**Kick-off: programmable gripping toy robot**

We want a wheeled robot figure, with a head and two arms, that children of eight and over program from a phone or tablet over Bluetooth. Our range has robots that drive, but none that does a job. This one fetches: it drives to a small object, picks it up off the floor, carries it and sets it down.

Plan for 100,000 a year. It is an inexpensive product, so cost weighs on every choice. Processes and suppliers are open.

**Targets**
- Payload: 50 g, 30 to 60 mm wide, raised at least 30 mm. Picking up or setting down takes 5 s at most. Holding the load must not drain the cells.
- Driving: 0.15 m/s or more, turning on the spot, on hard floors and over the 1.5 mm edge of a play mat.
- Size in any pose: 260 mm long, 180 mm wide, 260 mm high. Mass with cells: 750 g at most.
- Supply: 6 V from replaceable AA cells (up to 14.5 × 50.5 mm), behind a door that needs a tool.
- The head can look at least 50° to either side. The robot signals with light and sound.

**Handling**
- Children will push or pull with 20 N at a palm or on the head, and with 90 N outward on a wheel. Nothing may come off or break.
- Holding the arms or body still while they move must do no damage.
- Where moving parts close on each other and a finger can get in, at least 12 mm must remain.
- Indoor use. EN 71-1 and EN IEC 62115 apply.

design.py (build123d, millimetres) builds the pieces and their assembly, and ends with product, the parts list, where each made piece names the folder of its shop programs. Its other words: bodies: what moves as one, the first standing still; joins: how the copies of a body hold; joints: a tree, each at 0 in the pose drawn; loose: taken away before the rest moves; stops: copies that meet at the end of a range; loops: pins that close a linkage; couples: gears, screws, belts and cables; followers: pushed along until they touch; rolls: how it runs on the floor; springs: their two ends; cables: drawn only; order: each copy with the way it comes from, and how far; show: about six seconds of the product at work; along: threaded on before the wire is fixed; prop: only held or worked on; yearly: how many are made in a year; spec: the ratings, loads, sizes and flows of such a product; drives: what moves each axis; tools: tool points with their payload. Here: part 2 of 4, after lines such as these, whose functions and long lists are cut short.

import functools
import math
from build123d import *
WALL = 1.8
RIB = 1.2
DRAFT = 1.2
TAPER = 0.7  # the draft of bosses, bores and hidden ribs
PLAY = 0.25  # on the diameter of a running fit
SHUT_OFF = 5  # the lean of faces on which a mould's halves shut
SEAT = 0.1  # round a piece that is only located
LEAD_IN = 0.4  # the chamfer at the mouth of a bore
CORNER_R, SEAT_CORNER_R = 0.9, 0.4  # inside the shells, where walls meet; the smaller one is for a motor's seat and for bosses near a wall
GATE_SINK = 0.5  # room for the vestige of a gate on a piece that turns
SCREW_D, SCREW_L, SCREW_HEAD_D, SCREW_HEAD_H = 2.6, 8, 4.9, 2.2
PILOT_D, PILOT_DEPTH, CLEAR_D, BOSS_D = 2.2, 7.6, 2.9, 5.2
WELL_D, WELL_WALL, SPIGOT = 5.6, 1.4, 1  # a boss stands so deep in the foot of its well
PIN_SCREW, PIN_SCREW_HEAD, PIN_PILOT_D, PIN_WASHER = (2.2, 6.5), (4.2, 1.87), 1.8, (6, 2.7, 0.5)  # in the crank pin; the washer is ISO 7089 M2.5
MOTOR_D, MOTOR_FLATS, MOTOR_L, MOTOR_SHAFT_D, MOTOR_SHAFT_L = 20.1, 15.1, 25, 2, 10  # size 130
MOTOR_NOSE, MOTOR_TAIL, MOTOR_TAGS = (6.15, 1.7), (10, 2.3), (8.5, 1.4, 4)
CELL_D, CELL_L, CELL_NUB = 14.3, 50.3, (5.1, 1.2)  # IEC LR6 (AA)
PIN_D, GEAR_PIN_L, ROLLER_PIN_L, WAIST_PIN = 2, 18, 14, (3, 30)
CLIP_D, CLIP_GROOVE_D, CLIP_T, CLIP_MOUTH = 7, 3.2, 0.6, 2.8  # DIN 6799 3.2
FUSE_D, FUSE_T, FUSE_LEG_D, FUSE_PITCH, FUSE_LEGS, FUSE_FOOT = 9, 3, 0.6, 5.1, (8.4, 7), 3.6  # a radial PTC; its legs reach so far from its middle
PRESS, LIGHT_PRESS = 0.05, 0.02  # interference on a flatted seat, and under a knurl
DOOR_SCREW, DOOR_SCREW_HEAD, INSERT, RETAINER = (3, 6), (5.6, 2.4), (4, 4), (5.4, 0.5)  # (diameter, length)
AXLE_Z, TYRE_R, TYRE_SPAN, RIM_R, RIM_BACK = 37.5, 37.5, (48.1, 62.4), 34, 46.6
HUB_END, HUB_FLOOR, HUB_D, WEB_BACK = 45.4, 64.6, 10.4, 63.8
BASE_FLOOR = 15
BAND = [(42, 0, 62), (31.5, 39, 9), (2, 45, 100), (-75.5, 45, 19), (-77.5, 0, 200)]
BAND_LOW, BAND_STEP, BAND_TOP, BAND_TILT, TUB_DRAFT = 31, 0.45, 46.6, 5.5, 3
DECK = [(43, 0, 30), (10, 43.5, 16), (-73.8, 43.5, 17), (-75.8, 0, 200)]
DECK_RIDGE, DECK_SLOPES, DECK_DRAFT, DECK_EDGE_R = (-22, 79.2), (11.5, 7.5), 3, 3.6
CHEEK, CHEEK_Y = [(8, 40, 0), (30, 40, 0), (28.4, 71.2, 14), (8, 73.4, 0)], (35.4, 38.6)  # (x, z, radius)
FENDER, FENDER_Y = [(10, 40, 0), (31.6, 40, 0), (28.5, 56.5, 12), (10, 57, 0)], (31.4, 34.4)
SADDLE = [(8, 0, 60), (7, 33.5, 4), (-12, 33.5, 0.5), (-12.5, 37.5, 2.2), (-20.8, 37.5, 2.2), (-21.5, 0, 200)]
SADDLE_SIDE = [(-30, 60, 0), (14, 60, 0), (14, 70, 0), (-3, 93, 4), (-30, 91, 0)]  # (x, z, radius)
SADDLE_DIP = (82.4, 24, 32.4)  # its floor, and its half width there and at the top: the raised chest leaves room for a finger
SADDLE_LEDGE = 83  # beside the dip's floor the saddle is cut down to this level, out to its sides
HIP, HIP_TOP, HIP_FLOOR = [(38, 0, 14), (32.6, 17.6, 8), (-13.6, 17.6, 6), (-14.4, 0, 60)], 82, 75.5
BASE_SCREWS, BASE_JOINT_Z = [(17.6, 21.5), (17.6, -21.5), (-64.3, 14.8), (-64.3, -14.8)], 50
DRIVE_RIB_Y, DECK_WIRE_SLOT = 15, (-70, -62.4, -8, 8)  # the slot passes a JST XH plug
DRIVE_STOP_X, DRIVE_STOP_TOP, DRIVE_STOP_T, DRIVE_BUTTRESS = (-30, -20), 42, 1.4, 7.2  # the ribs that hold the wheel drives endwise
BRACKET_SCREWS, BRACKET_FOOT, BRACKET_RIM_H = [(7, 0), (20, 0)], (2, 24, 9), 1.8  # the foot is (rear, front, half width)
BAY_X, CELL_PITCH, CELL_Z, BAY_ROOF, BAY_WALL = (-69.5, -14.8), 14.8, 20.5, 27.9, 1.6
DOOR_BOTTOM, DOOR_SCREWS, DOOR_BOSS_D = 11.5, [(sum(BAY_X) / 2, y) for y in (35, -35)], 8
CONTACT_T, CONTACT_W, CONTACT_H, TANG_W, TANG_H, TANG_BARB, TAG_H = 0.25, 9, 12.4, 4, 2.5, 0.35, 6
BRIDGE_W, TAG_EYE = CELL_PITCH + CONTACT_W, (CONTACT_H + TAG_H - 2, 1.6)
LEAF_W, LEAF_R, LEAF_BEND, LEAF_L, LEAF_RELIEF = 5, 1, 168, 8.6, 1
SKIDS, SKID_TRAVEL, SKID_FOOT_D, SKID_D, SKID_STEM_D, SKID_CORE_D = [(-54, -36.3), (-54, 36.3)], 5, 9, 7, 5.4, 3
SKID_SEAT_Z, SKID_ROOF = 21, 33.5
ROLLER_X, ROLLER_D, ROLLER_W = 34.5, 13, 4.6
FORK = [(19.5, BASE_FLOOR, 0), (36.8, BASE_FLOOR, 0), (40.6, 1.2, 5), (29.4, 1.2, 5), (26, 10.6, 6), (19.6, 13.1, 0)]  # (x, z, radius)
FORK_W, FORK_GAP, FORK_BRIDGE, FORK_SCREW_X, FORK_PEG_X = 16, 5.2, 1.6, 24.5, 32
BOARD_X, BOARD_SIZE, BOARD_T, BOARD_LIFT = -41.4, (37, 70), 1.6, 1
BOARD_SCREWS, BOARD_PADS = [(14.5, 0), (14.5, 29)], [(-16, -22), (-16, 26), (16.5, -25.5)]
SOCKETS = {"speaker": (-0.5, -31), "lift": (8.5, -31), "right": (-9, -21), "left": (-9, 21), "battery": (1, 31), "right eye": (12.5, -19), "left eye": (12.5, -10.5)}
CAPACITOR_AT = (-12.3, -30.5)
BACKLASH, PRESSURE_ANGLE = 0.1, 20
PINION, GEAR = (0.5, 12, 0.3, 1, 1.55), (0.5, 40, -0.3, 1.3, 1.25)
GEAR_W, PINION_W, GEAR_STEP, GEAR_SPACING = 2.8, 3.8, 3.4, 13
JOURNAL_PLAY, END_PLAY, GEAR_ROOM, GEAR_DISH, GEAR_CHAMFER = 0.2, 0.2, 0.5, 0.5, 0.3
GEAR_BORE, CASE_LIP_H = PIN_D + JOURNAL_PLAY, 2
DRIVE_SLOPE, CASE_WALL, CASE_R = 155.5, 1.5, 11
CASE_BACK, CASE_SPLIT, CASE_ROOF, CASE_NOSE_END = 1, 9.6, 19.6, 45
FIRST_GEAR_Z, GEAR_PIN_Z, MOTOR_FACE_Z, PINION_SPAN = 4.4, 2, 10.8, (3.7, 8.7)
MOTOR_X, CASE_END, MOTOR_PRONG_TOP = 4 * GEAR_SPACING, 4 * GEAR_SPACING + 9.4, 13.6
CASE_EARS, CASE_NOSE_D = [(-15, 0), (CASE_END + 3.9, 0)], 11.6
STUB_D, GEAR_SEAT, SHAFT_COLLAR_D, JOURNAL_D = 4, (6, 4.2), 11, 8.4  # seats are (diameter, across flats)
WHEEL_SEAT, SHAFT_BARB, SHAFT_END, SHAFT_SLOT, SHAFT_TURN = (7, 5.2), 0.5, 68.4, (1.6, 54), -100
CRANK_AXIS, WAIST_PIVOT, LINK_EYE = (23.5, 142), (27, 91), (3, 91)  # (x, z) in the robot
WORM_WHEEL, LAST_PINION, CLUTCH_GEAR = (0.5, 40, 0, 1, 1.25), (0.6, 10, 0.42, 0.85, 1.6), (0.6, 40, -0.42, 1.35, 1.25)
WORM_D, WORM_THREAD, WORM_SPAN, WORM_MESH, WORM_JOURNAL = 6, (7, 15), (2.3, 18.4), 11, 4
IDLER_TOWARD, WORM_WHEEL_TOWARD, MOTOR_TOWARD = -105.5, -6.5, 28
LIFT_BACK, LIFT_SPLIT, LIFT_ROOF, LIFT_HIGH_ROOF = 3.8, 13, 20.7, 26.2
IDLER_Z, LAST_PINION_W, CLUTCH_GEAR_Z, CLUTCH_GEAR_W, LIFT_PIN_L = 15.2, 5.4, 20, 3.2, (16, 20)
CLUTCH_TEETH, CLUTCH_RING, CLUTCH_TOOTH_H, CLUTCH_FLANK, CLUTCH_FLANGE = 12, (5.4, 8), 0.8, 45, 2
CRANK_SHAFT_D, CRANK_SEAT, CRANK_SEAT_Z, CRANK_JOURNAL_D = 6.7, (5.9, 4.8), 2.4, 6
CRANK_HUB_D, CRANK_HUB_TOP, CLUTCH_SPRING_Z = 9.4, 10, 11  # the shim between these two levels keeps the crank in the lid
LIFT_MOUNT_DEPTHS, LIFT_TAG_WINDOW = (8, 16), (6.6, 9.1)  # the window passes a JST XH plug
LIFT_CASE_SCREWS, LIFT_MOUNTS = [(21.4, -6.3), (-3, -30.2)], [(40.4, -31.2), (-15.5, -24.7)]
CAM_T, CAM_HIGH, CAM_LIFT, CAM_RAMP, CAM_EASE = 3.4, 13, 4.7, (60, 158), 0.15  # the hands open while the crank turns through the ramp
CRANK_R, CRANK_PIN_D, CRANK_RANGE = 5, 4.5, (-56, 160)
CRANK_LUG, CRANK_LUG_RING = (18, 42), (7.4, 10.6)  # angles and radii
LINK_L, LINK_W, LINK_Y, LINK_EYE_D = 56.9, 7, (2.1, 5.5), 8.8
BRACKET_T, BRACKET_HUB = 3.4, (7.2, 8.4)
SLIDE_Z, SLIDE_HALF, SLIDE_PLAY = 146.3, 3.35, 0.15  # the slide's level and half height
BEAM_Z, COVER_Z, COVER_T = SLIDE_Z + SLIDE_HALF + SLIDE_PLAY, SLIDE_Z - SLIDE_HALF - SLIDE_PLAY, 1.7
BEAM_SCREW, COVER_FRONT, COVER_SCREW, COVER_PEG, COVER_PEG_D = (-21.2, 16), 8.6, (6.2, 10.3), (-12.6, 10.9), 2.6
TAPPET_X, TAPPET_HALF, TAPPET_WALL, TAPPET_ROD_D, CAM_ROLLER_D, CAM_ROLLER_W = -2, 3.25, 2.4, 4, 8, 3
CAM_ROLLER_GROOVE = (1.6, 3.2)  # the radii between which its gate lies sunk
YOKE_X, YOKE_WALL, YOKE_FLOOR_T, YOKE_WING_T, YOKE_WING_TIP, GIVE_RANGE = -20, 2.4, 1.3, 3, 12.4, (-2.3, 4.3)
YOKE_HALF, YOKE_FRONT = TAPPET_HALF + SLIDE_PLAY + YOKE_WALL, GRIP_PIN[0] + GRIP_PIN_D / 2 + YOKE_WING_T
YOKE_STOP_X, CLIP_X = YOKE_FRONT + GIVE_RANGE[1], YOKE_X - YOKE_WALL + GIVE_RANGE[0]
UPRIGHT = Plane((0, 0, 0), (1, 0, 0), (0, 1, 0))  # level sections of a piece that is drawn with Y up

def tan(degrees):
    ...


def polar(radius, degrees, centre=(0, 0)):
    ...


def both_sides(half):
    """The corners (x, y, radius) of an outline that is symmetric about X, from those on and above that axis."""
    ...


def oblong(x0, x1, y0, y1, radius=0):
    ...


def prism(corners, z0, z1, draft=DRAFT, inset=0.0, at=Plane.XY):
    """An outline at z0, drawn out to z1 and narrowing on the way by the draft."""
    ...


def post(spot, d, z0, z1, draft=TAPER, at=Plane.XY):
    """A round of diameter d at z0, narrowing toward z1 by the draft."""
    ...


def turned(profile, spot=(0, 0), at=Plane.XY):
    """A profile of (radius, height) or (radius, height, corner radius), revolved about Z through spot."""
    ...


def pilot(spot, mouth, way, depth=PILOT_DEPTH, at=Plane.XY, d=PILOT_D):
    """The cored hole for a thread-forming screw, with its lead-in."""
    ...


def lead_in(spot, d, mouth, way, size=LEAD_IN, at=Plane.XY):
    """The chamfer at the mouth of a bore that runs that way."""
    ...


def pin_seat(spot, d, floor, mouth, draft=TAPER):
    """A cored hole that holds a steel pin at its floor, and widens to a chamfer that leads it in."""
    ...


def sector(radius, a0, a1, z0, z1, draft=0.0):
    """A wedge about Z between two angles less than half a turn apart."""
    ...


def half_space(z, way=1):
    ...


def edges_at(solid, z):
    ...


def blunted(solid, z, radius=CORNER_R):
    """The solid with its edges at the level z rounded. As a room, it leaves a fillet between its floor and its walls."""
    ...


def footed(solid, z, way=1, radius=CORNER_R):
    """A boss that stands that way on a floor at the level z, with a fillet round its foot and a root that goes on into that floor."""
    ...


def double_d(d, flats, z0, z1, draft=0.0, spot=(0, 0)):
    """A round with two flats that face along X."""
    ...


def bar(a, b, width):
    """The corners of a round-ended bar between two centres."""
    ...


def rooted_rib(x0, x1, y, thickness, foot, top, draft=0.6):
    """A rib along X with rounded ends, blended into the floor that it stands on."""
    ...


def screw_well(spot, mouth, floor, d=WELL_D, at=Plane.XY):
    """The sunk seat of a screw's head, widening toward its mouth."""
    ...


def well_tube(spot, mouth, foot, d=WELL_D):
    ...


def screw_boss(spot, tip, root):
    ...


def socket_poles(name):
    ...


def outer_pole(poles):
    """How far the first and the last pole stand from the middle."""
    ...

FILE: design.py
def bay(grow=0.0):
    return prism(oblong(*BAY_X, -2 * CELL_PITCH - 0.2, 2 * CELL_PITCH + 0.2, 1), BAY_ROOF + grow, BASE_FLOOR - 1, -TAPER, -grow)


def contact_places():
    """The two front bridges, the rear bridge, the minus terminal and the plus terminal. Z of each points into the bay, Y up from its lower edge."""
    low = BAY_ROOF - CONTACT_H
    rear = lambda y: Plane((BAY_X[0], y, low), (0, 1, 0), (1, 0, 0)).location
    front = lambda y: Plane((BAY_X[1], y, low), (0, -1, 0), (-1, 0, 0)).location
    return [front(-CELL_PITCH), front(CELL_PITCH), rear(0), rear(-1.5 * CELL_PITCH), rear(1.5 * CELL_PITCH)]


def fuse_place():
    """It lies on the bay's roof, with its foot across the tag of the plus terminal."""
    tag = contact_places()[4].position
    return Pos(tag.X + CONTACT_T + FUSE_LEG_D / 2 + FUSE_LEGS[0], tag.Y + (FUSE_PITCH + FUSE_FOOT) / 2, BAY_ROOF + BAY_WALL + FUSE_T / 2)


def cell_places():
    """Each cell's minus end lies on a leaf, its nub on a plate."""
    rear = lambda y: Plane((BAY_X[1] - CONTACT_T - CELL_L, y, CELL_Z), z_dir=(1, 0, 0)).location
    front = lambda y: Plane((BAY_X[0] + CONTACT_T + CELL_L, y, CELL_Z), z_dir=(-1, 0, 0)).location
    return [(front if k % 2 else rear)((k - 1.5) * CELL_PITCH) for k in range(4)]


def axle_notches():
    return [post((0, AXLE_Z), CASE_NOSE_D + 0.3, side * 36, side * 50, 0, Plane.XZ) for side in (1, -1)]


def drive_envelope():
    """Both wheel drives, to the outside of their cases' walls."""
    return drive_place(1) * prism(case_outline(), -30, 30, 0, -CASE_WALL)


def tub_form(inset=0.0):
    return prism(both_sides(BAND), AXLE_Z, BASE_FLOOR + inset, TUB_DRAFT, 2 * BAND_STEP + inset)


def base_wells():
    return [screw_well(spot, BASE_FLOOR - 1 if spot[0] > 0 else BAY_ROOF - 0.5, BASE_JOINT_Z - WALL) for spot in BASE_SCREWS]


def bay_room():
    """The bay's roof is rounded into its walls, but for a square seat over each contact."""
    seats = [place * prism(oblong(-CONTACT_W / 2 - SEAT, CONTACT_W / 2 + SEAT, CONTACT_H - 2, CONTACT_H + 1), -1, 2, 0) & bay() for place in contact_places()]
    return blunted(bay(), BAY_ROOF).fuse(*seats)


def skid_bores(grow=0.0):
    return [post(spot, SKID_D + PLAY + 2 * grow, BASE_FLOOR, SKID_ROOF + grow, 0.5) for spot in SKIDS]


def make_skid():
    """A plunger with a domed foot. The foot's shoulder stops it upward, and a washer on its stem downward."""
    shoulder, top, foot = BASE_FLOOR - SKID_TRAVEL, SKID_ROOF + WALL, SKID_FOOT_D / 2
    with BuildPart() as skid:
        add(turned([(0, 0), (foot - shoulder * tan(1), 0, foot - 2), (foot, shoulder), (0, shoulder)]))
        add(post((0, 0), SKID_D, shoulder, SKID_SEAT_Z, 0.5))
        add(post((0, 0), SKID_STEM_D, SKID_SEAT_Z, top, 0.5))
        add([post((0, 0), SKID_CORE_D, 0, SKID_SEAT_Z - 2), pilot((0, 0), top, -1, top - SKID_SEAT_Z)], mode=Mode.SUBTRACT)
    return skid.part


def drive_stop(side):
    """A rib with a buttress at each end, on the bay's roof. It holds a wheel drive in when its wheel is pulled."""
    (x0, x1), t, face, roof = DRIVE_STOP_X, DRIVE_STOP_T, CASE_ROOF + CASE_WALL + SEAT, BAY_ROOF + BAY_WALL
    buttress = [(0, 0, CORNER_R), (0, DRIVE_BUTTRESS, 0.5), (t, DRIVE_BUTTRESS, 0.5), (t, t, t)]
    plan = [(x + way * u, side * (face + v), radius) for x, way in ((x0, 1), (x1, -1)) for u, v, radius in buttress[::way]]
    return footed(prism(plan, roof - 0.5, DRIVE_STOP_TOP, 0.6), roof)


def make_tub():
    roof, floor = BAY_ROOF + BAY_WALL, BASE_FLOOR + WALL
    with BuildPart() as tub:
        add(prism(both_sides(BAND), AXLE_Z, BAND_LOW, 1.5, BAND_STEP))
        add(tub_form())
        add(blunted(tub_form(WALL), floor), mode=Mode.SUBTRACT)
        add(footed(blunted(bay(BAY_WALL), roof, BAY_WALL), floor) & tub_form(WALL / 2))
        for side in (1, -1):
            y = side * DRIVE_RIB_Y
            add([rooted_rib(x0, x1, y, 1.6, foot, top) - drive_envelope() for x0, x1, foot, top in ((-14, 15, floor, AXLE_Z - 2), (-46, -34, roof, 47))])
            add(drive_stop(side))
        add(rooted_rib(*DRIVE_STOP_X, 0, 2 * (CASE_BACK - SEAT), roof, DRIVE_STOP_TOP))
        add([footed(well_tube(spot, foot, BASE_JOINT_Z + SPIGOT), foot, 1, radius)
             for spot in BASE_SCREWS for foot, radius in [(floor, CORNER_R) if spot[0] > 0 else (roof, SEAT_CORNER_R)]])
        add(footed(screw_boss((FORK_SCREW_X, 0), BASE_FLOOR + 8.6, floor - 0.5), floor))
        add([footed(post(spot, DOOR_BOSS_D, BASE_FLOOR + 7.4, floor - 0.5, -TAPER), floor) for spot in DOOR_SCREWS])
        webs = [prism(oblong(x - 2.4, x + 2.4, y, y + math.copysign(7, way * y)), floor - 0.5, top, 0.6) & tub_form(WALL / 2)
                for x, y in SKIDS for way, top in ((-1, roof - 0.4), (1, SKID_ROOF))]
        add([*skid_bores(WALL), *webs])
        add([bay_room(), *skid_bores(), *[lead_in(spot, SKID_D + PLAY, BASE_FLOOR, 1) for spot in SKIDS]], mode=Mode.SUBTRACT)
        add([post(spot, SKID_STEM_D + 0.15, SKID_ROOF, SKID_ROOF + WALL, 0) for spot in SKIDS], mode=Mode.SUBTRACT)
        add([rooted_rib(-56, -28, k * CELL_PITCH, 1.6, BAY_ROOF, BAY_ROOF - 2.6, 5) for k in (-1, 0, 1)])
        add(base_wells(), mode=Mode.SUBTRACT)
        add([post(spot, CLEAR_D, BASE_JOINT_Z - WALL, BASE_JOINT_Z, 0) for spot in BASE_SCREWS], mode=Mode.SUBTRACT)
        add([post(spot, BOSS_D + 2 * SEAT, BASE_JOINT_Z, BASE_JOINT_Z + SPIGOT, -15) for spot in BASE_SCREWS], mode=Mode.SUBTRACT)
        add(pilot((FORK_SCREW_X, 0), BASE_FLOOR, 1), mode=Mode.SUBTRACT)
        for spot in DOOR_SCREWS:
            add([post(spot, RETAINER[0] + 0.4, BASE_FLOOR, BASE_FLOOR + RETAINER[1], 5), post(spot, INSERT[0], BASE_FLOOR, BASE_FLOOR + INSERT[1] + 2, 0)], mode=Mode.SUBTRACT)
        add(post((FORK_PEG_X, 0), 3 + 2 * SEAT, BASE_FLOOR, floor, 0), mode=Mode.SUBTRACT)
        tang = Pos(0, CONTACT_H + BAY_WALL / 2, CONTACT_T / 2 + 0.1) * Box(TANG_W + 0.05, BAY_WALL + 1, CONTACT_T + 0.2, mode=Mode.PRIVATE)
        add([place * tang for place in contact_places()], mode=Mode.SUBTRACT)
        add(axle_notches(), mode=Mode.SUBTRACT)
    return tub.part


def board_place():
    x, z = DECK_RIDGE
    return Pos(BOARD_X, 0, z - (x - BOARD_X) * tan(DECK_SLOPES[0])) * Rot(0, -DECK_SLOPES[0], 0) * Pos(0, 0, BOARD_LIFT)


def hip_recess(grow=0.0):
    """The well in which the waist rocks."""
    return blunted(prism(both_sides(HIP), HIP_FLOOR - grow, 96, -1, 2.7 - grow), HIP_FLOOR - grow, CORNER_R + grow)


@functools.cache
def deck_form(inset=0.0):
    """The outside of the deck, or with an inset its inside."""
    x, z = DECK_RIDGE
    side_view = [(-90, 30, 0), (50, 30, 0), (50, z - (50 - x) * tan(DECK_SLOPES[1]), 0), (x, z, 20), (-90, z - (90 + x) * tan(DECK_SLOPES[0]), 0)]
    (low, narrow, wide), top = SADDLE_DIP, SADDLE_SIDE[3][1]
    dip = prism([(-narrow, low, 4), (narrow, low, 4), (2 * wide - narrow, 2 * top - low, 0), (narrow - 2 * wide, 2 * top - low, 0)], -40, 40, 0, -inset, Plane.YZ)
    band = prism(both_sides(BAND), AXLE_Z, 60, 1.5, inset * 1.2) - Pos(0, 0, BAND_TOP - inset) * Rot(0, BAND_TILT, 0) * half_space(0)
    hip = prism(both_sides(HIP), AXLE_Z, HIP_FLOOR - inset if inset else HIP_TOP, 1, inset - 0.2)
    saddle = (prism(both_sides(SADDLE), 70, 96, 1.5, inset) & prism(SADDLE_SIDE, -60, 60, 0, inset, Plane.XZ)) - dip
    if inset == WALL:
        saddle -= hip_recess(inset)
        rim = [e for e in edges_at(saddle, low - inset) if abs(abs((e @ 0).Y) - abs((e @ 1).Y)) > 0.01 or abs((e @ 0.5).Y) < HIP[1][1] + 1]
        saddle = saddle.fillet(CORNER_R, rim)
    saddle -= half_space(SADDLE_LEDGE - inset)
    with BuildPart() as form:
        add(prism(both_sides(DECK), AXLE_Z, 85, DECK_DRAFT, inset))
        add(prism(side_view, -60, 60, 0, inset, Plane.XZ), mode=Mode.INTERSECT)
        fillet([e for e in form.edges() if e.bounding_box().min.Z > 60 and e.bounding_box().size.Y < 60], DECK_EDGE_R - inset)
        add(band.fillet(CORNER_R, band.faces().sort_by(Axis.Z)[-1].edges()) if inset else band)
        add(saddle)
        add(blunted(hip, HIP_FLOOR - inset) if inset else hip)
        add(hip_recess(inset), mode=Mode.SUBTRACT)
    return form.part


def deck_windows():
    """The slot for the leads, and room under the board for the legs of its sockets."""
    legs = [*[(spot, socket_poles(name)) for name, spot in SOCKETS.items()], ((CAPACITOR_AT[0] + 5.7, CAPACITOR_AT[1]), 2)]
    spots = [((board_place() * Pos(*spot)).position, outer_pole(poles) + 1.05) for spot, poles in legs]
    return [prism(oblong(*DECK_WIRE_SLOT, 1), 62, 76, -2)] + [prism(oblong(p.X - half, p.X + half, p.Y - 2.4, p.Y + 2.4, 1), p.Z - 5, p.Z + 2, -2) for p, half in spots]


def board_pilots():
    """The screws stand square to the sloping board, so each has a short upright slot that the mould can draw."""
    mouths = [(board_place() * Pos(*spot)).position for spot in BOARD_SCREWS]
    return [prism(bar((p.X + 0.25, p.Y), (p.X + 0.9, p.Y), PILOT_D - 0.1), p.Z + 1, p.Z - 7, TAPER) for p in mouths]


def bracket_rim():
    """It locates the waist bracket's foot, and takes the torque about the upright."""
    (x0, x1, half), top = BRACKET_FOOT, HIP_FLOOR + BRACKET_RIM_H
    foot = oblong(x0, x1, -half, half)
    with BuildPart() as rim:
        add(prism(foot, HIP_FLOOR - 0.5, top, DRAFT, -WALL))
        add([prism(foot, HIP_FLOOR - 0.5, top, 0, -SEAT / 2), prism(foot, top, top - 0.8, 40, -SEAT / 2 - LEAD_IN)], mode=Mode.SUBTRACT)
    return rim.part


def make_deck():
    with BuildPart() as deck:
        add(deck_form())
        for profile, (y0, y1) in ((CHEEK, CHEEK_Y), (FENDER, FENDER_Y)):
            for side in (1, -1):
                add(prism(profile, -60, 60, 0, at=Plane.XZ) & prism(oblong(0, 40, side * y0, side * y1), 41, 76, 0.8) & prism(both_sides(BAND), AXLE_Z, 76, 0.6, 0.3))
        for spot in BOARD_SCREWS + BOARD_PADS:
            at = (board_place() * Pos(*spot)).position
            add(post((at.X, at.Y), 6 if spot in BOARD_SCREWS else 3, at.Z - 2.4, at.Z + 2, 2) - board_place() * half_space(0))
        add(bracket_rim())
        add(deck_form(WALL), mode=Mode.SUBTRACT)
        inside = [screw_boss(spot, BASE_JOINT_Z, 80) for spot in BASE_SCREWS]
        inside += [prism(oblong(-40, -30, side * DRIVE_RIB_Y - 0.8, side * DRIVE_RIB_Y + 0.8), 80, 58, 0.6) - drive_envelope() for side in (1, -1)]
        inside += [post((at.X + 0.8, at.Y), 6.4, at.Z - 8.6, at.Z, -1) for spot in BOARD_SCREWS for at in [(board_place() * Pos(*spot)).position]]
        add([feature & deck_form(WALL / 2) for feature in inside])
        roots = [edge for edge in deck.edges().filter_by(GeomType.ELLIPSE) if min(math.dist(tuple(edge @ 0.5)[:2], spot) for spot in BASE_SCREWS) < BOSS_D * 0.6]
        fillet(roots, SEAT_CORNER_R)
        add([pilot(spot, BASE_JOINT_Z, 1, 21 if spot[0] > 0 else 17) for spot in BASE_SCREWS], mode=Mode.SUBTRACT)
        add([post(spot, CLEAR_D, HIP_FLOOR, HIP_FLOOR - WALL, 0) for spot in BRACKET_SCREWS], mode=Mode.SUBTRACT)
        add(board_pilots() + deck_windows() + axle_notches(), mode=Mode.SUBTRACT)
    return deck.part


def door_room(grow=0.0):
    return prism(oblong(*BAY_X, -2 * CELL_PITCH - 0.2, 2 * CELL_PITCH + 0.2, 1), BASE_FLOOR, DOOR_BOTTOM + BAY_WALL - grow, DRAFT, -grow)


def make_door():
    """The battery door fits either way round."""
    with BuildPart() as door:
        add(door_room(BAY_WALL))
        add([prism(bar(spot, (spot[0], math.copysign(2 * CELL_PITCH + 2, spot[1])), 8), BASE_FLOOR, BASE_FLOOR - WALL) for spot in DOOR_SCREWS])
        add(door_room(), mode=Mode.SUBTRACT)
        add([post(spot, DOOR_SCREW[0] + 0.3, BASE_FLOOR, BASE_FLOOR - WALL, 0) for spot in DOOR_SCREWS], mode=Mode.SUBTRACT)
    return door.part


def contact_plate(width, tang):
    """The corners of a plate with a tang at its top, whose barbs catch over the bay's roof. A bridge steps down beside its seat, under the roof's fillet."""
    edge, catch, low = TANG_W / 2, CONTACT_H + BAY_WALL + 0.05, CONTACT_H - CORNER_R - 0.3
    step = [(width / 2, low, 0.5), (CONTACT_W / 2, low, 0.3)] * (width > CONTACT_W)
    half = [(width / 2, LEAF_RELIEF, 0.5), *step, (CONTACT_W / 2, CONTACT_H, 0.5), (edge, CONTACT_H, 0.15), (edge, catch, 0), (edge + TANG_BARB, catch, 0), (edge - 0.1, CONTACT_H + TANG_H, 0)]
    half += [(edge - 0.1, CONTACT_H + tang, 0.6)] * (tang > TANG_H)
    return [*half, *[(-x, y, r) for x, y, r in reversed(half)]]


def contact(width, tang, leaf_x=None):
    """A plate, a solder eye in the longer tang, and a leaf folded back from the lower edge."""
    with BuildPart() as piece:
        add(prism(contact_plate(width, tang), 0, CONTACT_T, 0))
        if tang == TAG_H:
            add(post((0, TAG_EYE[0]), TAG_EYE[1], 0, CONTACT_T, 0), mode=Mode.SUBTRACT)
        if leaf_x is not None:
            with BuildSketch(Plane.YZ.offset(leaf_x)):
                with BuildLine():
                    root = Line((LEAF_RELIEF, CONTACT_T / 2), (0, CONTACT_T / 2))
                    fold = JernArc(root @ 1, root % 1, LEAF_R + CONTACT_T / 2, -LEAF_BEND)
                    PolarLine(fold @ 1, LEAF_L, direction=fold % 1)
                trace(line_width=CONTACT_T)
            extrude(amount=LEAF_W / 2, both=True)
    return piece.part


def make_front_bridge():
    return contact(BRIDGE_W, TANG_H, -CELL_PITCH / 2)


def make_rear_bridge():
    return contact(BRIDGE_W, TANG_H, CELL_PITCH / 2)


def make_minus_contact():
    return contact(CONTACT_W, TAG_H, 0)


def make_plus_contact():
    return contact(CONTACT_W, TAG_H)


def fork_gap():
    """The slot for the roller and the screw's hole, both drawn downward."""
    under = BASE_FLOOR - FORK_BRIDGE
    slot = prism(oblong(10, 50, -FORK_GAP / 2, FORK_GAP / 2), under, -20, -TAPER, at=UPRIGHT)
    return slot + post((FORK_SCREW_X, 0), CLEAR_D, under, BASE_FLOOR, 0, UPRIGHT)


def make_fork():
    """X forward, Y up."""
    axle = (ROLLER_X, ROLLER_D / 2)
    with BuildPart() as fork:
        for way in (1, -1):
            add(prism(FORK, 0, way * FORK_W / 2, 0.6))
            add(prism(FORK[:-1], way * FORK_W / 2, way * (FORK_GAP / 2 + 1.7), 2, 1.4), mode=Mode.SUBTRACT)
            add(post(axle, 4.6, way * FORK_GAP / 2, way * ROLLER_PIN_L / 2, 2))
        add(post((FORK_PEG_X, 0), 3, BASE_FLOOR - 0.5, BASE_FLOOR + 1.6, 2, UPRIGHT))
        add(fork_gap(), mode=Mode.SUBTRACT)
        add(post(axle, PIN_D - LIGHT_PRESS, -FORK_W, FORK_W, 0), mode=Mode.SUBTRACT)
    return fork.part


def make_roller():
    r, w, bore = ROLLER_D / 2, ROLLER_W / 2, (PIN_D + PLAY) / 2
    half = [(bore, w), (2.3, w), (2.6, w - 1), (r - 2, w - 1), (r - 1.7, w - 0.3), (r - 0.08, w - 0.3, 0.7)]
    with BuildPart() as roller:
        add(turned([*half, (r, 0), *[(p[0], -p[1], *p[2:]) for p in reversed(half)]]))
    return roller.part


def make_board():
    with BuildPart() as board:
        with BuildSketch():
            RectangleRounded(*BOARD_SIZE, 1.5)
            with Locations(*BOARD_SCREWS):
                Circle(CLEAR_D / 2, mode=Mode.SUBTRACT)
        extrude(amount=BOARD_T)
    return board.part


def tip_radius(gear):
    module, teeth, shift, addendum, _ = gear
    return module * (teeth / 2 + shift + addendum)


def root_radius(gear):
    module, teeth, shift, _, dedendum = gear
    return module * (teeth / 2 + shift - dedendum)


def toothed(gear, z0, z1):
    """Involute teeth, one of them on +X."""
    module, teeth, shift = gear[:3]
    pressure, pitch = math.radians(PRESSURE_ANGLE), module * teeth / 2
    base, root, tip = pitch * math.cos(pressure), root_radius(gear), tip_radius(gear)
    thickness = module * (math.pi / 2 + 2 * shift * math.tan(pressure)) - BACKLASH / 2
    involute = lambda angle: math.tan(angle) - angle
    half = lambda r: math.degrees(thickness / 2 / pitch + involute(pressure) - involute(math.acos(min(base / r, 1))))
    start, edges = max(base, root), []
    for k in range(teeth):
        spot = lambda r, side, step=0: Vector(*polar(r, (k + step) * 360 / teeth + side * half(r)), z0)
        for side in (-1, 1):
            if start > root:
                edges.append(Edge.make_line(spot(root, side), spot(start, side)))
            edges.append(Edge.make_three_point_arc(spot(start, side), spot((start + tip) / 2, side), spot(tip, side)))
        edges += [Edge.make_line(spot(tip, -1), spot(tip, 1)), Edge.make_line(spot(root, 1), spot(root, -1, 1))]
    return Solid.extrude(Face(Wire(edges)), (0, 0, z1 - z0))


def meshing(turn, teeth, other_teeth, toward):
    """How far the gear that lies in that direction is turned, so that its teeth fall between these."""
    return toward + 180 + (toward - turn) * teeth / other_teeth + 180 / other_teeth


def dish(gear, z, way, inner=4.6):
    """The recess that thins a wheel's web."""
    outer = root_radius(gear) - 1.4
    return turned([(inner, z - way), (outer, z - way), (outer, z), (outer - 0.3, z + way * GEAR_DISH), (inner + 0.3, z + way * GEAR_DISH), (inner, z)])


def compound_gear(wheel, pinion, pinion_width):
    with BuildPart() as gear:
        add(toothed(wheel, 0, GEAR_W))
        add(toothed(pinion, GEAR_W, GEAR_W + pinion_width))
        add([dish(wheel, 0, 1), dish(wheel, GEAR_W, -1)], mode=Mode.SUBTRACT)
        add(post((0, 0), GEAR_BORE, 0, GEAR_W + pinion_width, 0), mode=Mode.SUBTRACT)
        add([lead_in((0, 0), GEAR_BORE, z, way, GEAR_CHAMFER) for z, way in ((0, 1), (GEAR_W + pinion_width, -1))], mode=Mode.SUBTRACT)
    return gear.part


def make_reduction_gear():
    return compound_gear(GEAR, PINION, PINION_W)


def make_pinion():
    with BuildPart() as pinion:
        length, r = PINION_SPAN[1] - PINION_SPAN[0], (MOTOR_SHAFT_D - LIGHT_PRESS) / 2
        add(toothed(PINION, 0, length))
        add(turned([(0, 0), (r, 0), (r, length - 0.3), (r + 0.3, length), (0, length)]), mode=Mode.SUBTRACT)
    return pinion.part

def make_output_gear():
    with BuildPart() as gear:
        add(toothed(GEAR, 0, GEAR_W))
        add([dish(GEAR, 0, 1), dish(GEAR, GEAR_W, -1)], mode=Mode.SUBTRACT)
        add(double_d(GEAR_SEAT[0] - PRESS, GEAR_SEAT[1] - PRESS, 0, GEAR_W), mode=Mode.SUBTRACT)
    return gear.part


def gear_level(k):
    """The underside of the k-th wheel from the motor."""
    return FIRST_GEAR_Z + k * GEAR_STEP


def gear_spot(k):
    return (3 - k) * GEAR_SPACING, 0


def make_wheel_shaft():
    """It lies along X, so that its barb, slot and coring all draw along Z."""
    seat, collar, journal, barb = gear_level(3), gear_level(3) + GEAR_W, CASE_ROOF - END_PLAY, HUB_FLOOR + SEAT
    stub, gear, wheel = STUB_D / 2, GEAR_SEAT[0] / 2, WHEEL_SEAT[0] / 2
    with BuildPart() as shaft:
        add(turned([(0, 2.9), (stub - 0.4, 2.9), (stub, 3.3), (stub, seat - 0.4), (gear, seat + 0.3), (gear, collar), (SHAFT_COLLAR_D / 2, collar + 0.05),
                    (SHAFT_COLLAR_D / 2, journal - 0.05),
                    (JOURNAL_D / 2, journal), (JOURNAL_D / 2, HUB_END - 0.3), (wheel, HUB_END), (wheel, barb), (wheel + SHAFT_BARB, barb + 0.05), (wheel + SHAFT_BARB, barb + 0.7),
                    (wheel - 0.9, SHAFT_END), (0, SHAFT_END)], at=Plane.YZ))
        for way in (1, -1):
            add(prism(oblong(seat - 0.5, collar, -6, 6), way * GEAR_SEAT[1] / 2, way * 6, 0), mode=Mode.SUBTRACT)
            add(prism(oblong(HUB_END, SHAFT_END + 1, -6, 6), way * WHEEL_SEAT[1] / 2, way * 6, 0), mode=Mode.SUBTRACT)
            add(prism(oblong(journal + 1, HUB_END - 1.5, -1.4, 1.4, 1), way * 5, way * 0.9, 2), mode=Mode.SUBTRACT)
            add(prism(oblong(HUB_END + 0.6, SHAFT_SLOT[1] - 1.4, -1, 1, 0.9), way * 3, way * 0.9, 2), mode=Mode.SUBTRACT)
        add(prism(oblong(SHAFT_SLOT[1], SHAFT_END + 2, -SHAFT_SLOT[0] / 2, SHAFT_SLOT[0] / 2, 0.7), -4, 4, 0), mode=Mode.SUBTRACT)
    return shaft.part


def case_outline():
    return [(-CASE_R, -CASE_R, CASE_R), (CASE_END, -CASE_R, 8), (CASE_END, CASE_R, 8), (-CASE_R, CASE_R, CASE_R)]


def gear_room(end, grow=0.0):
    """The hollow of the case or of its lid, from their joint to its rounded end; with grow, the wall round it."""
    return blunted(prism(case_outline(), CASE_SPLIT, end, 1, -grow), end, CORNER_R + grow)


def motor_tower(grow=0.0):
    """The motor's pocket, or with grow the wall round it."""
    z0, z1 = CASE_ROOF - 1, MOTOR_FACE_Z + MOTOR_L + SEAT + grow
    flats = prism(oblong(MOTOR_X - MOTOR_FLATS / 2 - 0.4, CASE_END - 0.15, -15, 15), z0, z1, TAPER, -grow)
    tower = post((MOTOR_X, 0), MOTOR_D + 0.9 + 2 * grow, z0, z1, 0.8) & flats
    return tower if grow else blunted(tower, z1, SEAT_CORNER_R)


def drive_room(grow=0.0):
    """The hollow of the wheel drive's case."""
    with BuildPart() as room:
        add(gear_room(CASE_ROOF + grow, grow))
        add(motor_tower(grow))
        add(post((0, 0), JOURNAL_D + JOURNAL_PLAY + 2 * grow, CASE_NOSE_END, CASE_ROOF - 1, -TAPER))
    return room.part


def case_ear(spot, z0, z1):
    root = (math.copysign(3.4, -spot[0]) + spot[0], 0)
    return prism(bar(spot, root, BOSS_D + 0.8), z0, z1)


def lead_slot():
    return prism(oblong(MOTOR_X + 6.3, CASE_END + 5, -5, 5), MOTOR_FACE_Z + MOTOR_L + 3, MOTOR_FACE_Z + MOTOR_L - 6, SHUT_OFF)


def make_drive_case():
    with BuildPart() as case:
        add(gear_room(CASE_ROOF + CASE_WALL, CASE_WALL))
        add(motor_tower(CASE_WALL))
        add(footed(post((0, 0), CASE_NOSE_D, CASE_NOSE_END, CASE_ROOF, -TAPER), CASE_ROOF + CASE_WALL))
        add([case_ear(spot, CASE_SPLIT, CASE_SPLIT + WALL) for spot in CASE_EARS])
        add(drive_room(), mode=Mode.SUBTRACT)
        for k in range(3):
            top = gear_level(k) + GEAR_W + PINION_W + END_PLAY
            add(post(gear_spot(k), 4.3, top, CASE_ROOF + 0.5, -0.7))
            add(pin_seat(gear_spot(k), PIN_D, GEAR_PIN_Z + GEAR_PIN_L + SEAT, top), mode=Mode.SUBTRACT)
        add(post((MOTOR_X, 0), MOTOR_TAIL[0] + 2 * SEAT, MOTOR_FACE_Z + MOTOR_L, CASE_NOSE_END, 0), mode=Mode.SUBTRACT)
        add(lead_slot(), mode=Mode.SUBTRACT)
        add([post(spot, CLEAR_D, CASE_SPLIT, CASE_SPLIT + WALL, 0) for spot in CASE_EARS], mode=Mode.SUBTRACT)
    return case.part


def drive_lid_room(grow=0.0):
    return gear_room(CASE_BACK + CASE_WALL - grow, grow)


def motor_prongs():
    """Three prongs hold the front of the motor's can, and so keep its pinion in mesh."""
    floor, flat = CASE_BACK + CASE_WALL - 0.5, MOTOR_X + MOTOR_FLATS / 2 + 0.03
    blocks = [prism(oblong(MOTOR_X - 6.6, MOTOR_X - 3.6, side * 8.6, side * (CASE_R + 0.5)), floor, MOTOR_PRONG_TOP, TAPER) for side in (1, -1)]
    on_flat = prism(oblong(flat - (MOTOR_FACE_Z - floor) * tan(TAPER), CASE_END + 0.5, -2.5, 2.5), floor, MOTOR_PRONG_TOP, TAPER)
    room = prism(case_outline(), CASE_SPLIT, MOTOR_PRONG_TOP, 1, SEAT) + drive_lid_room(CASE_WALL / 2)
    can = post((MOTOR_X, 0), MOTOR_D + 0.06, MOTOR_FACE_Z - SEAT, MOTOR_PRONG_TOP + 1, -TAPER)
    return [on_flat & room, *[(block & room) - can for block in blocks]]


def case_lip(spot, radius, floor, split):
    """A ring that stands with a fillet on a lid's floor, against its wall, and enters the case with a chamfer."""
    wall, top, inner = radius + 0.5, split + CASE_LIP_H, radius - SEAT - RIB
    foot = [(inner - 0.15, floor, CORNER_R), (inner - 1.5, floor), (inner - 1.5, floor - 0.5), (wall - 1, floor - 0.5), (wall, floor + 0.5)]
    return turned([*foot, (wall, split), (radius - SEAT, split), (radius - SEAT, top - 0.6), (radius - SEAT - LEAD_IN, top), (inner, top)], spot)


def make_drive_lid():
    floor = CASE_BACK + CASE_WALL
    with BuildPart() as lid:
        add(drive_lid_room(CASE_WALL))
        add([post(spot, BOSS_D + 0.8, CASE_SPLIT, CASE_BACK, 1) for spot in CASE_EARS])
        add(drive_lid_room(), mode=Mode.SUBTRACT)
        for k in range(3):
            top = gear_level(k) - END_PLAY
            add(post(gear_spot(k), 4.3, top, floor - 0.5, -0.7))
            add(pin_seat(gear_spot(k), PIN_D, GEAR_PIN_Z - SEAT, top), mode=Mode.SUBTRACT)
        add(footed(post((0, 0), STUB_D + 3, floor - 0.5, CASE_SPLIT - 0.6), floor))
        add([post((0, 0), STUB_D + JOURNAL_PLAY, floor + 0.2, CASE_SPLIT, -TAPER), lead_in((0, 0), STUB_D + 0.4, CASE_SPLIT - 0.6, -1)], mode=Mode.SUBTRACT)
        add(case_lip((0, 0), CASE_R, floor, CASE_SPLIT) & sector(20, 91, 269, 0, 20, DRAFT))
        add([prism(oblong(MOTOR_X - 2, MOTOR_X + 2, side * 5.4, side * 7.4), floor - 0.5, MOTOR_FACE_Z - SEAT) for side in (1, -1)])
        add(motor_prongs())
        add(post((MOTOR_X, 0), MOTOR_SHAFT_D + 0.8, CASE_BACK, floor, 0), mode=Mode.SUBTRACT)
        add([pilot(spot, CASE_SPLIT, -1, CASE_SPLIT) for spot in CASE_EARS], mode=Mode.SUBTRACT)
    return lid.part


def drive_place(side):
    return Plane((0, 0, AXLE_Z), (*polar(1, DRIVE_SLOPE)[:1], 0, polar(1, DRIVE_SLOPE)[1]), (0, side, 0)).location


def drive_turns():
    """How far each gear stands turned, from the first reduction gear to the output gear, and then the pinion."""
    turns = [SHAFT_TURN]
    for _ in range(4):
        turns.insert(0, meshing(turns[0], GEAR[1], PINION[1], 0))
    return turns[1:] + turns[:1]


def lift_place():
    return Plane((CRANK_AXIS[0], 0, CRANK_AXIS[1]), (-1, 0, 0), (0, 1, 0)).location


def centre_distance(a, b):
    return a[0] * (a[1] + b[1]) / 2


def lift_spots():
    """The idler's and the worm wheel's axes, and the middle of the motor's front face."""
    idler = polar(centre_distance(LAST_PINION, CLUTCH_GEAR), IDLER_TOWARD)
    wheel = polar(centre_distance(PINION, GEAR), WORM_WHEEL_TOWARD, idler)
    mesh = polar((WORM_WHEEL[0] * WORM_WHEEL[1] + WORM_D) / 2, MOTOR_TOWARD - 90, wheel)
    return idler, wheel, polar(WORM_MESH, MOTOR_TOWARD, mesh)


def lift_motor_plane():
    """Z along the motor's shaft, X toward the case's roof."""
    return Plane((*lift_spots()[2], LIFT_SPLIT), (0, 0, 1), (*polar(-1, MOTOR_TOWARD), 0))


def lift_pins():
    """Where the idler's and the worm wheel's pins begin."""
    return [(*lift_spots()[0], LIFT_HIGH_ROOF + 0.4 - LIFT_PIN_L[1]), (*lift_spots()[1], LIFT_ROOF + 0.4 - LIFT_PIN_L[0])]


def lying_round(d, start, end, way):
    """Half a round on the motor's axis, with drafted ends."""
    level = Plane((*lift_spots()[2], LIFT_SPLIT), (*polar(-1, MOTOR_TOWARD), 0), (0, 0, 1))
    return post((0, 0), d, start - 1, end + 1, 0, lift_motor_plane()) & prism(oblong(start, end, -d, d), 0, way * d, 0.6, at=level)


@functools.cache
def lift_room(way, grow=0.0):
    """The hollow of the lift drive's case (1) or lid (-1), or with grow its outside."""
    idler, wheel, _ = lift_spots()
    shallow = LIFT_SPLIT + way * (LIFT_ROOF - LIFT_SPLIT + grow)
    deep = LIFT_HIGH_ROOF + grow if way > 0 else shallow
    bed = lying_round(MOTOR_D + 2 * (SEAT + grow), -MOTOR_L - 0.2 - grow, 0.2 + grow, way) - half_space(shallow, way)
    chambers = [(wheel, WORM_WHEEL, shallow), ((0, 0), CLUTCH_GEAR, deep), (idler, GEAR, deep)]
    with BuildPart() as room:
        add(bed.fillet(SEAT_CORNER_R + grow, [edge for edge in bed.edges() if edge not in edges_at(bed, LIFT_SPLIT)]))
        add(lying_round(MOTOR_TAIL[0] + 2 * (SEAT + grow), -MOTOR_L - MOTOR_TAIL[1] - 0.3 - grow, -1, way))
        add(lying_round(MOTOR_NOSE[0] + 2 * (SEAT + grow), -1, WORM_SPAN[0] + 1, way))
        add(lying_round(WORM_D + 2 + 2 * grow, MOTOR_NOSE[1] + 0.2 - grow, WORM_THREAD[1] + 0.3 + grow, way))
        add(lying_round(WORM_JOURNAL + PLAY + 2 * grow, WORM_THREAD[0], WORM_SPAN[1] + GATE_SINK + 0.3 + grow, way))
        for spot, gear, end in chambers:
            add(blunted(post(spot, 2 * (tip_radius(gear) + GEAR_ROOM + grow), LIFT_SPLIT, end), end, CORNER_R + grow))
    return room.part


def lift_ear(spot, z0, z1, reach=8):
    """A tab from a screw to the nearest chamber."""
    inward = min([*lift_spots(), polar(20, MOTOR_TOWARD, lift_spots()[2])], key=lambda p: math.dist(p, spot))
    root = Vector(spot) + (Vector(inward) - Vector(spot)).normalized() * reach
    return prism(bar(spot, (root.X, root.Y), BOSS_D + 0.6), z0, z1, TAPER)


def lift_tag_window():
    length, width = LIFT_TAG_WINDOW
    level = Plane((*lift_spots()[2], 0), (*polar(-1, MOTOR_TOWARD), 0), (0, 0, 1))
    return prism(oblong(-MOTOR_L - SEAT, length - MOTOR_L - SEAT, -width / 2, width / 2), LIFT_ROOF - 0.5, LIFT_ROOF + 2, 0, at=level)


def beam_pilot():
    """The hole in the lift case for the screw that holds the shoulder beam on it."""
    return pilot((CRANK_AXIS[0] - BEAM_SCREW[0], -BEAM_SCREW[1]), BEAM_Z - CRANK_AXIS[1], -1, at=UPRIGHT)


def make_lift_case():
    idler, wheel, _ = lift_spots()
    tops = [(idler, IDLER_Z + GEAR_W + LAST_PINION_W, LIFT_HIGH_ROOF), (wheel, LIFT_SPLIT + GEAR_W / 2 + LAST_PINION_W - 1, LIFT_ROOF)]
    x, half = CRANK_AXIS[0] - BEAM_SCREW[0], BOSS_D / 2
    with BuildPart() as case:
        add(lift_room(1, CASE_WALL))
        add(prism(oblong(x - half, x + half, -6, BEAM_Z - CRANK_AXIS[1]), LIFT_SPLIT, BEAM_SCREW[1] + half, 0.5))
        add([lift_ear(spot, LIFT_SPLIT, LIFT_SPLIT + WALL) for spot in LIFT_MOUNTS])
        add([lift_ear(spot, LIFT_SPLIT, LIFT_ROOF + 0.6, 3.6) for spot in LIFT_CASE_SCREWS])
        add(lift_room(1), mode=Mode.SUBTRACT)
        for spot, top, roof in tops:
            add(post(spot, 4, top + END_PLAY, roof + 0.5, -0.7))
            add(pin_seat(spot, PIN_D, roof + 0.5, top + END_PLAY), mode=Mode.SUBTRACT)
        add([post((0, 0), CRANK_JOURNAL_D + JOURNAL_PLAY, LIFT_HIGH_ROOF, LIFT_HIGH_ROOF + CASE_WALL, 0), lead_in((0, 0), CRANK_JOURNAL_D + JOURNAL_PLAY, LIFT_HIGH_ROOF, 1, GEAR_CHAMFER)],
            mode=Mode.SUBTRACT)
        add([pilot(spot, LIFT_SPLIT, 1, 10) for spot in LIFT_CASE_SCREWS] + [lift_tag_window(), beam_pilot()], mode=Mode.SUBTRACT)
        add([post(spot, CLEAR_D, LIFT_SPLIT, LIFT_SPLIT + WALL, 0) for spot in LIFT_MOUNTS], mode=Mode.SUBTRACT)
    return case.part


def crank_bearing(grow=0.0):
    """The lid's bore for the crank's hub, which it follows in its draft."""
    return post((0, 0), CRANK_HUB_D + JOURNAL_PLAY + 2 * grow, CAM_T / 2 + END_PLAY, CRANK_HUB_TOP - END_PLAY)


def crank_stop():
    """The rib on the lid between whose ends the crank's lug travels."""
    level = CAM_T / 2 + END_PLAY + SEAT
    return post((0, 0), 2 * CRANK_LUG_RING[1], level, LIFT_BACK + 0.5, 0) & sector(20, CRANK_LUG[1] + CRANK_RANGE[1], CRANK_LUG[0] + CRANK_RANGE[0] + 360, level, LIFT_SPLIT)


def make_lift_lid():
    floor = LIFT_BACK + CASE_WALL
    with BuildPart() as lid:
        add(lift_room(-1, CASE_WALL))
        add([lift_ear(spot, LIFT_SPLIT, LIFT_SPLIT - WALL) for spot in LIFT_CASE_SCREWS])
        add(lift_room(-1), mode=Mode.SUBTRACT)
        for (x, y, start), top in zip(lift_pins(), (IDLER_Z, LIFT_SPLIT - GEAR_W / 2)):
            add(post((x, y), 4, top - END_PLAY, floor - 0.5, -0.7))
            add(pin_seat((x, y), PIN_D, start - SEAT, top - END_PLAY), mode=Mode.SUBTRACT)
        outer, inner = (post((0, 0), CRANK_HUB_D + 3.4, LIFT_BACK + 0.5, z) for z in (CAM_T / 2 + END_PLAY, CRANK_HUB_TOP - END_PLAY))
        add([outer, footed(inner, floor), crank_stop()])
        add([crank_bearing(), lead_in((0, 0), CRANK_HUB_D + JOURNAL_PLAY, CAM_T / 2 + END_PLAY, 1)], mode=Mode.SUBTRACT)
        add(case_lip((0, 0), tip_radius(CLUTCH_GEAR) + GEAR_ROOM, floor, LIFT_SPLIT) & sector(20, 1, 179, 0, 20, DRAFT))
        add([post(spot, CLEAR_D, LIFT_SPLIT, LIFT_SPLIT - WALL, 0) for spot in LIFT_CASE_SCREWS], mode=Mode.SUBTRACT)
    return lid.part


def make_worm():
    """Single start, right-handed. It lies along X, measured from the motor's face, and parts along its axis."""
    module, lead, r = WORM_WHEEL[0], math.pi * WORM_WHEEL[0], WORM_D / 2
    root, tip, (start, end) = r - 1.25 * module, r + module, WORM_THREAD
    width = lambda radius: lead / 4 + BACKLASH / 2 + (radius - r) * tan(PRESSURE_ANGLE)
    groove = Face(Wire.make_polygon([(radius, 0, way * width(radius)) for radius, way in ((root, -1), (tip + 0.1, -1), (tip + 0.1, 1), (root, 1))]))
    one_turn = Solid.sweep(groove, Edge.make_helix(lead, lead, r), is_frenet=True)
    with BuildPart() as worm:
        add(turned([(0, WORM_SPAN[0]), (root - 0.1, WORM_SPAN[0]), (root - 0.1, start), (tip, start + 0.7), (tip, end - 0.7), (root - 0.1, end), (WORM_JOURNAL / 2, end + 0.05),
                    (WORM_JOURNAL / 2, WORM_SPAN[1]), (0, WORM_SPAN[1])]))
        for k in range(-3, 3):
            add(Pos(0, 0, WORM_MESH + k * lead) * one_turn, mode=Mode.SUBTRACT)
        add(post((0, 0), MOTOR_SHAFT_D - LIGHT_PRESS, 0, WORM_SPAN[1], 0), mode=Mode.SUBTRACT)
    with BuildPart() as lying:
        add(worm.part, rotation=(0, 90, 0))
    return lying.part


def make_worm_wheel():
    return compound_gear(WORM_WHEEL, PINION, LAST_PINION_W - 1)


def make_idler_gear():
    return compound_gear(GEAR, LAST_PINION, LAST_PINION_W)


def clutch_teeth(z, way, turn):
    """A ring of ramped dogs that stand on the face at z."""
    inner, outer = CLUTCH_RING
    half = lambda radius, rise: radius * tan(90 / CLUTCH_TEETH) + (CLUTCH_TOOTH_H / 2 - rise) * tan(CLUTCH_FLANK) - 0.02
    section = lambda radius: Wire.make_polygon([(radius, side * half(radius, rise), z + way * rise)
                                                for side, rise in ((-1, -0.1), (1, -0.1), (1, CLUTCH_TOOTH_H - 0.05), (-1, CLUTCH_TOOTH_H - 0.05))])
    dog = Solid.make_loft([section(inner), section(outer)], ruled=True)
    return [Rot(0, 0, turn + k * 360 / CLUTCH_TEETH) * dog for k in range(CLUTCH_TEETH)]


def make_clutch_gear():
    with BuildPart() as gear:
        add(toothed(CLUTCH_GEAR, 0, CLUTCH_GEAR_W))
        add(clutch_teeth(CLUTCH_GEAR_W, 1, 180 / CLUTCH_TEETH))
        add(dish(CLUTCH_GEAR, 0, 1, CLUTCH_RING[1] - 0.8), mode=Mode.SUBTRACT)
        add([post((0, 0), CRANK_SHAFT_D + JOURNAL_PLAY, 0, CLUTCH_GEAR_W, 0), lead_in((0, 0), CRANK_SHAFT_D + JOURNAL_PLAY, CLUTCH_GEAR_W, -1, GEAR_CHAMFER)], mode=Mode.SUBTRACT)
    return gear.part


def make_clutch_shaft():
    flange = CLUTCH_GEAR_Z + CLUTCH_GEAR_W + CLUTCH_TOOTH_H
    with BuildPart() as shaft:
        add(post((0, 0), 2 * CLUTCH_RING[1] + 1, flange, flange + CLUTCH_FLANGE))
        add(clutch_teeth(flange, -1, 0))
        add(post((0, 0), CRANK_SHAFT_D, flange, CLUTCH_SPRING_Z + 0.05, 0.5))
        add(double_d(*CRANK_SEAT, CLUTCH_SPRING_Z + 0.05, CRANK_SEAT_Z, 0.5))
        add(post((0, 0), CRANK_JOURNAL_D, flange + CLUTCH_FLANGE, LIFT_HIGH_ROOF + CASE_WALL, 0))
        add(post((0, 0), 3.4, LIFT_HIGH_ROOF + CASE_WALL, CLUTCH_SPRING_Z + 1, TAPER), mode=Mode.SUBTRACT)
        add(pilot((0, 0), CRANK_SEAT_Z, 1), mode=Mode.SUBTRACT)
    return shaft.part


def crank_pin():
    """Where the link holds the crank's pin as drawn, on the forward side."""
    eye = (CRANK_AXIS[0] - LINK_EYE[0], LINK_EYE[1] - CRANK_AXIS[1])
    span = math.hypot(*eye)
    opening = math.acos((CRANK_R ** 2 + span ** 2 - LINK_L ** 2) / (2 * CRANK_R * span))
    return polar(CRANK_R, math.degrees(math.atan2(eye[1], eye[0]) - opening))


def cam_roller_x():
    """Where the tappet's roller stands on the cam's high dwell."""
    return CRANK_AXIS[0] - math.sqrt((CAM_HIGH + CAM_ROLLER_D / 2) ** 2 - (SLIDE_Z - CRANK_AXIS[1]) ** 2)


def cam_contact(crank):
    """The point of the cam that touches the roller at this angle of the crank, and the cam's normal there.
    The tappet moves at an even rate between two short easings."""
    span = CAM_RAMP[1] - CAM_RAMP[0]
    t = min(max((crank - CAM_RAMP[0]) / span, 0), 1)
    runs = [max(t - start, 0) for start in (0, CAM_EASE, 1 - CAM_EASE)]
    gain = CAM_LIFT / CAM_EASE / (1 - CAM_EASE)
    fall, rate = gain * (runs[0] ** 2 - runs[1] ** 2 - runs[2] ** 2) / 2, gain * (runs[0] - runs[1] - runs[2]) / math.radians(span)
    centre = Vector(CRANK_AXIS[0] - cam_roller_x() - fall, SLIDE_Z - CRANK_AXIS[1])
    normal = (centre - Vector(0, rate)).normalized()
    return [v.rotate(Axis.Z, -crank) for v in (centre - normal * CAM_ROLLER_D / 2, normal)]


def cam_face():
    """A high dwell, the ramp, a low dwell and a straight return."""
    (a0, a1), first, last = CAM_RAMP, CRANK_RANGE[0] - 12, CRANK_RANGE[1] + 50
    spot = lambda crank: cam_contact(crank)[0]
    ramp = Edge.make_spline([spot(a0 + (a1 - a0) * k / 14) for k in range(15)], [cam_contact(a)[1].rotate(Axis.Z, -90) for a in CAM_RAMP])
    return Face(Wire([Edge.make_three_point_arc(spot(first), spot(0), spot(a0)), ramp, Edge.make_three_point_arc(spot(a1), spot(last - 20), spot(last)),
                      Edge.make_line(spot(last), spot(first))]))


def crank_pin_pilot():
    return pilot(crank_pin(), -LINK_Y[1] - END_PLAY, 1, PIN_SCREW[1], d=PIN_PILOT_D)


def make_crank():
    """Cam, crank pin and stop lug in one."""
    inner, outer = CRANK_LUG_RING
    with BuildPart() as crank:
        extrude(Pos(0, 0, -CAM_T / 2) * cam_face(), CAM_T, dir=(0, 0, 1))
        add(post((0, 0), CRANK_HUB_D, CAM_T / 2, CRANK_HUB_TOP, TAPER))
        add(turned(oblong(inner, outer, CAM_T / 2, LIFT_BACK - 0.3)) & sector(20, *CRANK_LUG, 0, LIFT_BACK))
        add(post(crank_pin(), CRANK_PIN_D, -CAM_T / 2, -LINK_Y[1] - END_PLAY, 0.5))
        add([post((0, 0), SCREW_HEAD_D + 0.3, CRANK_SEAT_Z - WALL, -CAM_T / 2, 0), post((0, 0), CLEAR_D, 0, CRANK_SEAT_Z, 0), crank_pin_pilot()], mode=Mode.SUBTRACT)
        add(Rot(0, 0, lift_turns()[0]) * double_d(*(size - 0.1 for size in CRANK_SEAT), CRANK_SEAT_Z, CRANK_HUB_TOP, -0.5), mode=Mode.SUBTRACT)
        add(lead_in((0, 0), CRANK_SEAT[0], CRANK_HUB_TOP, -1), mode=Mode.SUBTRACT)
    return crank.part


def lift_turns():
    """How far the clutch gear, the idler and the worm wheel stand turned when a tooth of the last points at the worm."""
    wheel = MOTOR_TOWARD - 90
    idler = meshing(wheel, PINION[1], GEAR[1], WORM_WHEEL_TOWARD + 180)
    return meshing(idler, LAST_PINION[1], CLUTCH_GEAR[1], IDLER_TOWARD + 180), idler, wheel


def make_link():
    """From the bracket's peg along X to the crank pin."""
    with BuildPart() as link:
        with BuildSketch():
            Circle(LINK_EYE_D / 2)
            Rectangle(LINK_L, LINK_W, align=(Align.MIN, Align.CENTER))
            with Locations((LINK_L, 0)):
                Circle(CRANK_PIN_D / 2 + 1.9)
                Circle((CRANK_PIN_D + PLAY) / 2, mode=Mode.SUBTRACT)
            Circle((BOSS_D + PLAY) / 2, mode=Mode.SUBTRACT)
        extrude(amount=LINK_Y[1] - LINK_Y[0])
    return link.part


def bracket_pilots():
    return [pilot((x, 0), HIP_FLOOR, 1, 7, UPRIGHT) for x, _ in BRACKET_SCREWS]


def make_waist_bracket():
    """X forward, Y up. It stands on the deck, and carries the waist pin and the link's peg."""
    (px, pz), (ex, ez), hub = WAIST_PIVOT, LINK_EYE, BRACKET_HUB[0] / 2
    x0, x1, half = BRACKET_FOOT
    plate = [(x0, HIP_FLOOR, 0), (x1, HIP_FLOOR, 0), (x1, 84, 2), (px + 2, pz - 1, 0), (px - 2, pz + 2.6, 2), (ex - 3.4, ez + 3.4, 3.2), (ex - 3.4, ez - 4, 3),
             (x0, HIP_FLOOR + 3, 0)]
    with BuildPart() as bracket:
        for way in (1, -1):
            add(prism(plate, 0, way * BRACKET_T / 2, 0))
            add(prism(oblong(x0, x1, HIP_FLOOR, HIP_FLOOR + 2.2), 0, way * half, 0.6))
            add(post(WAIST_PIVOT, 2 * hub, 0, way * BRACKET_HUB[1]))
            add(post(LINK_EYE, BOSS_D + 0.05, 0, LINK_Y[1] + 0.3 if way > 0 else -3.6, TAPER))
        add([post((x, 0), BOSS_D + 0.4, HIP_FLOOR, HIP_FLOOR + 8.2, 0, UPRIGHT) for x, _ in BRACKET_SCREWS])
        add(post(WAIST_PIVOT, WAIST_PIN[0] + 0.2, -10, 10, 0), mode=Mode.SUBTRACT)
        add(bracket_pilots() + [pilot(LINK_EYE, LINK_Y[1] + 0.3, -1, 10)], mode=Mode.SUBTRACT)
    return bracket.part


def tappet_slot():
    half = CAM_ROLLER_W / 2 + SLIDE_PLAY
    return prism(oblong(TAPPET_X + TAPPET_WALL, 30, -half, half), SLIDE_Z - 10, SLIDE_Z + 10, 0, at=UPRIGHT)


def make_tappet():
    """X forward, Y up. Its forked head carries the cam's roller. Its rod runs through the grip spring and the yoke's rear wall, to a clip."""
    axle, rod, groove = (cam_roller_x(), SLIDE_Z), TAPPET_ROD_D / 2, CLIP_GROOVE_D / 2
    low, top, nose, behind = SLIDE_Z - SLIDE_HALF, SLIDE_Z + SLIDE_HALF, axle[0] + SLIDE_HALF, CLIP_X - CLIP_T - 0.05
    with BuildPart() as tappet:
        for way in (1, -1):
            add(prism([(TAPPET_X, low, 0), (nose, low, SLIDE_HALF), (nose, top, SLIDE_HALF), (TAPPET_X, top, 0)], 0, way * TAPPET_HALF, 0.5))
        add(turned([(0, TAPPET_X + 1), (rod, TAPPET_X + 1), (rod, CLIP_X), (groove, CLIP_X), (groove, behind), (rod, behind), (rod, behind - 1.2), (rod - LEAD_IN, behind - 1.6),
                    (0, behind - 1.6)], (SLIDE_Z, 0), Plane.YZ))
        add([tappet_slot(), post(axle, PIN_D - LIGHT_PRESS, -TAPPET_HALF, TAPPET_HALF, 0), lead_in(axle, PIN_D, TAPPET_HALF, -1, GEAR_CHAMFER)], mode=Mode.SUBTRACT)
    return tappet.part


def make_cam_roller():
    (inner, outer), face = CAM_ROLLER_GROOVE, -CAM_ROLLER_W / 2
    with BuildPart() as roller:
        add(post((0, 0), CAM_ROLLER_D, -CAM_ROLLER_W / 2, CAM_ROLLER_W / 2, 0))
        add([post((0, 0), GEAR_BORE, -CAM_ROLLER_W, CAM_ROLLER_W, 0), lead_in((0, 0), GEAR_BORE, CAM_ROLLER_W / 2, -1, GEAR_CHAMFER)], mode=Mode.SUBTRACT)
        add(turned([(inner, face), (outer, face), (outer - 0.1, face + GATE_SINK), (inner + 0.1, face + GATE_SINK)]), mode=Mode.SUBTRACT)
    return roller.part


def yoke_trough():
    half = YOKE_HALF - YOKE_WALL
    return prism(oblong(YOKE_X, YOKE_FRONT + 2, -half, half), COVER_Z + 0.05, BEAM_Z, -0.5)


def yoke_eye(length=YOKE_WALL):
    return post((0, SLIDE_Z), TAPPET_ROD_D + PLAY, YOKE_X + 0.2, YOKE_X - length, 0, Plane.YZ)
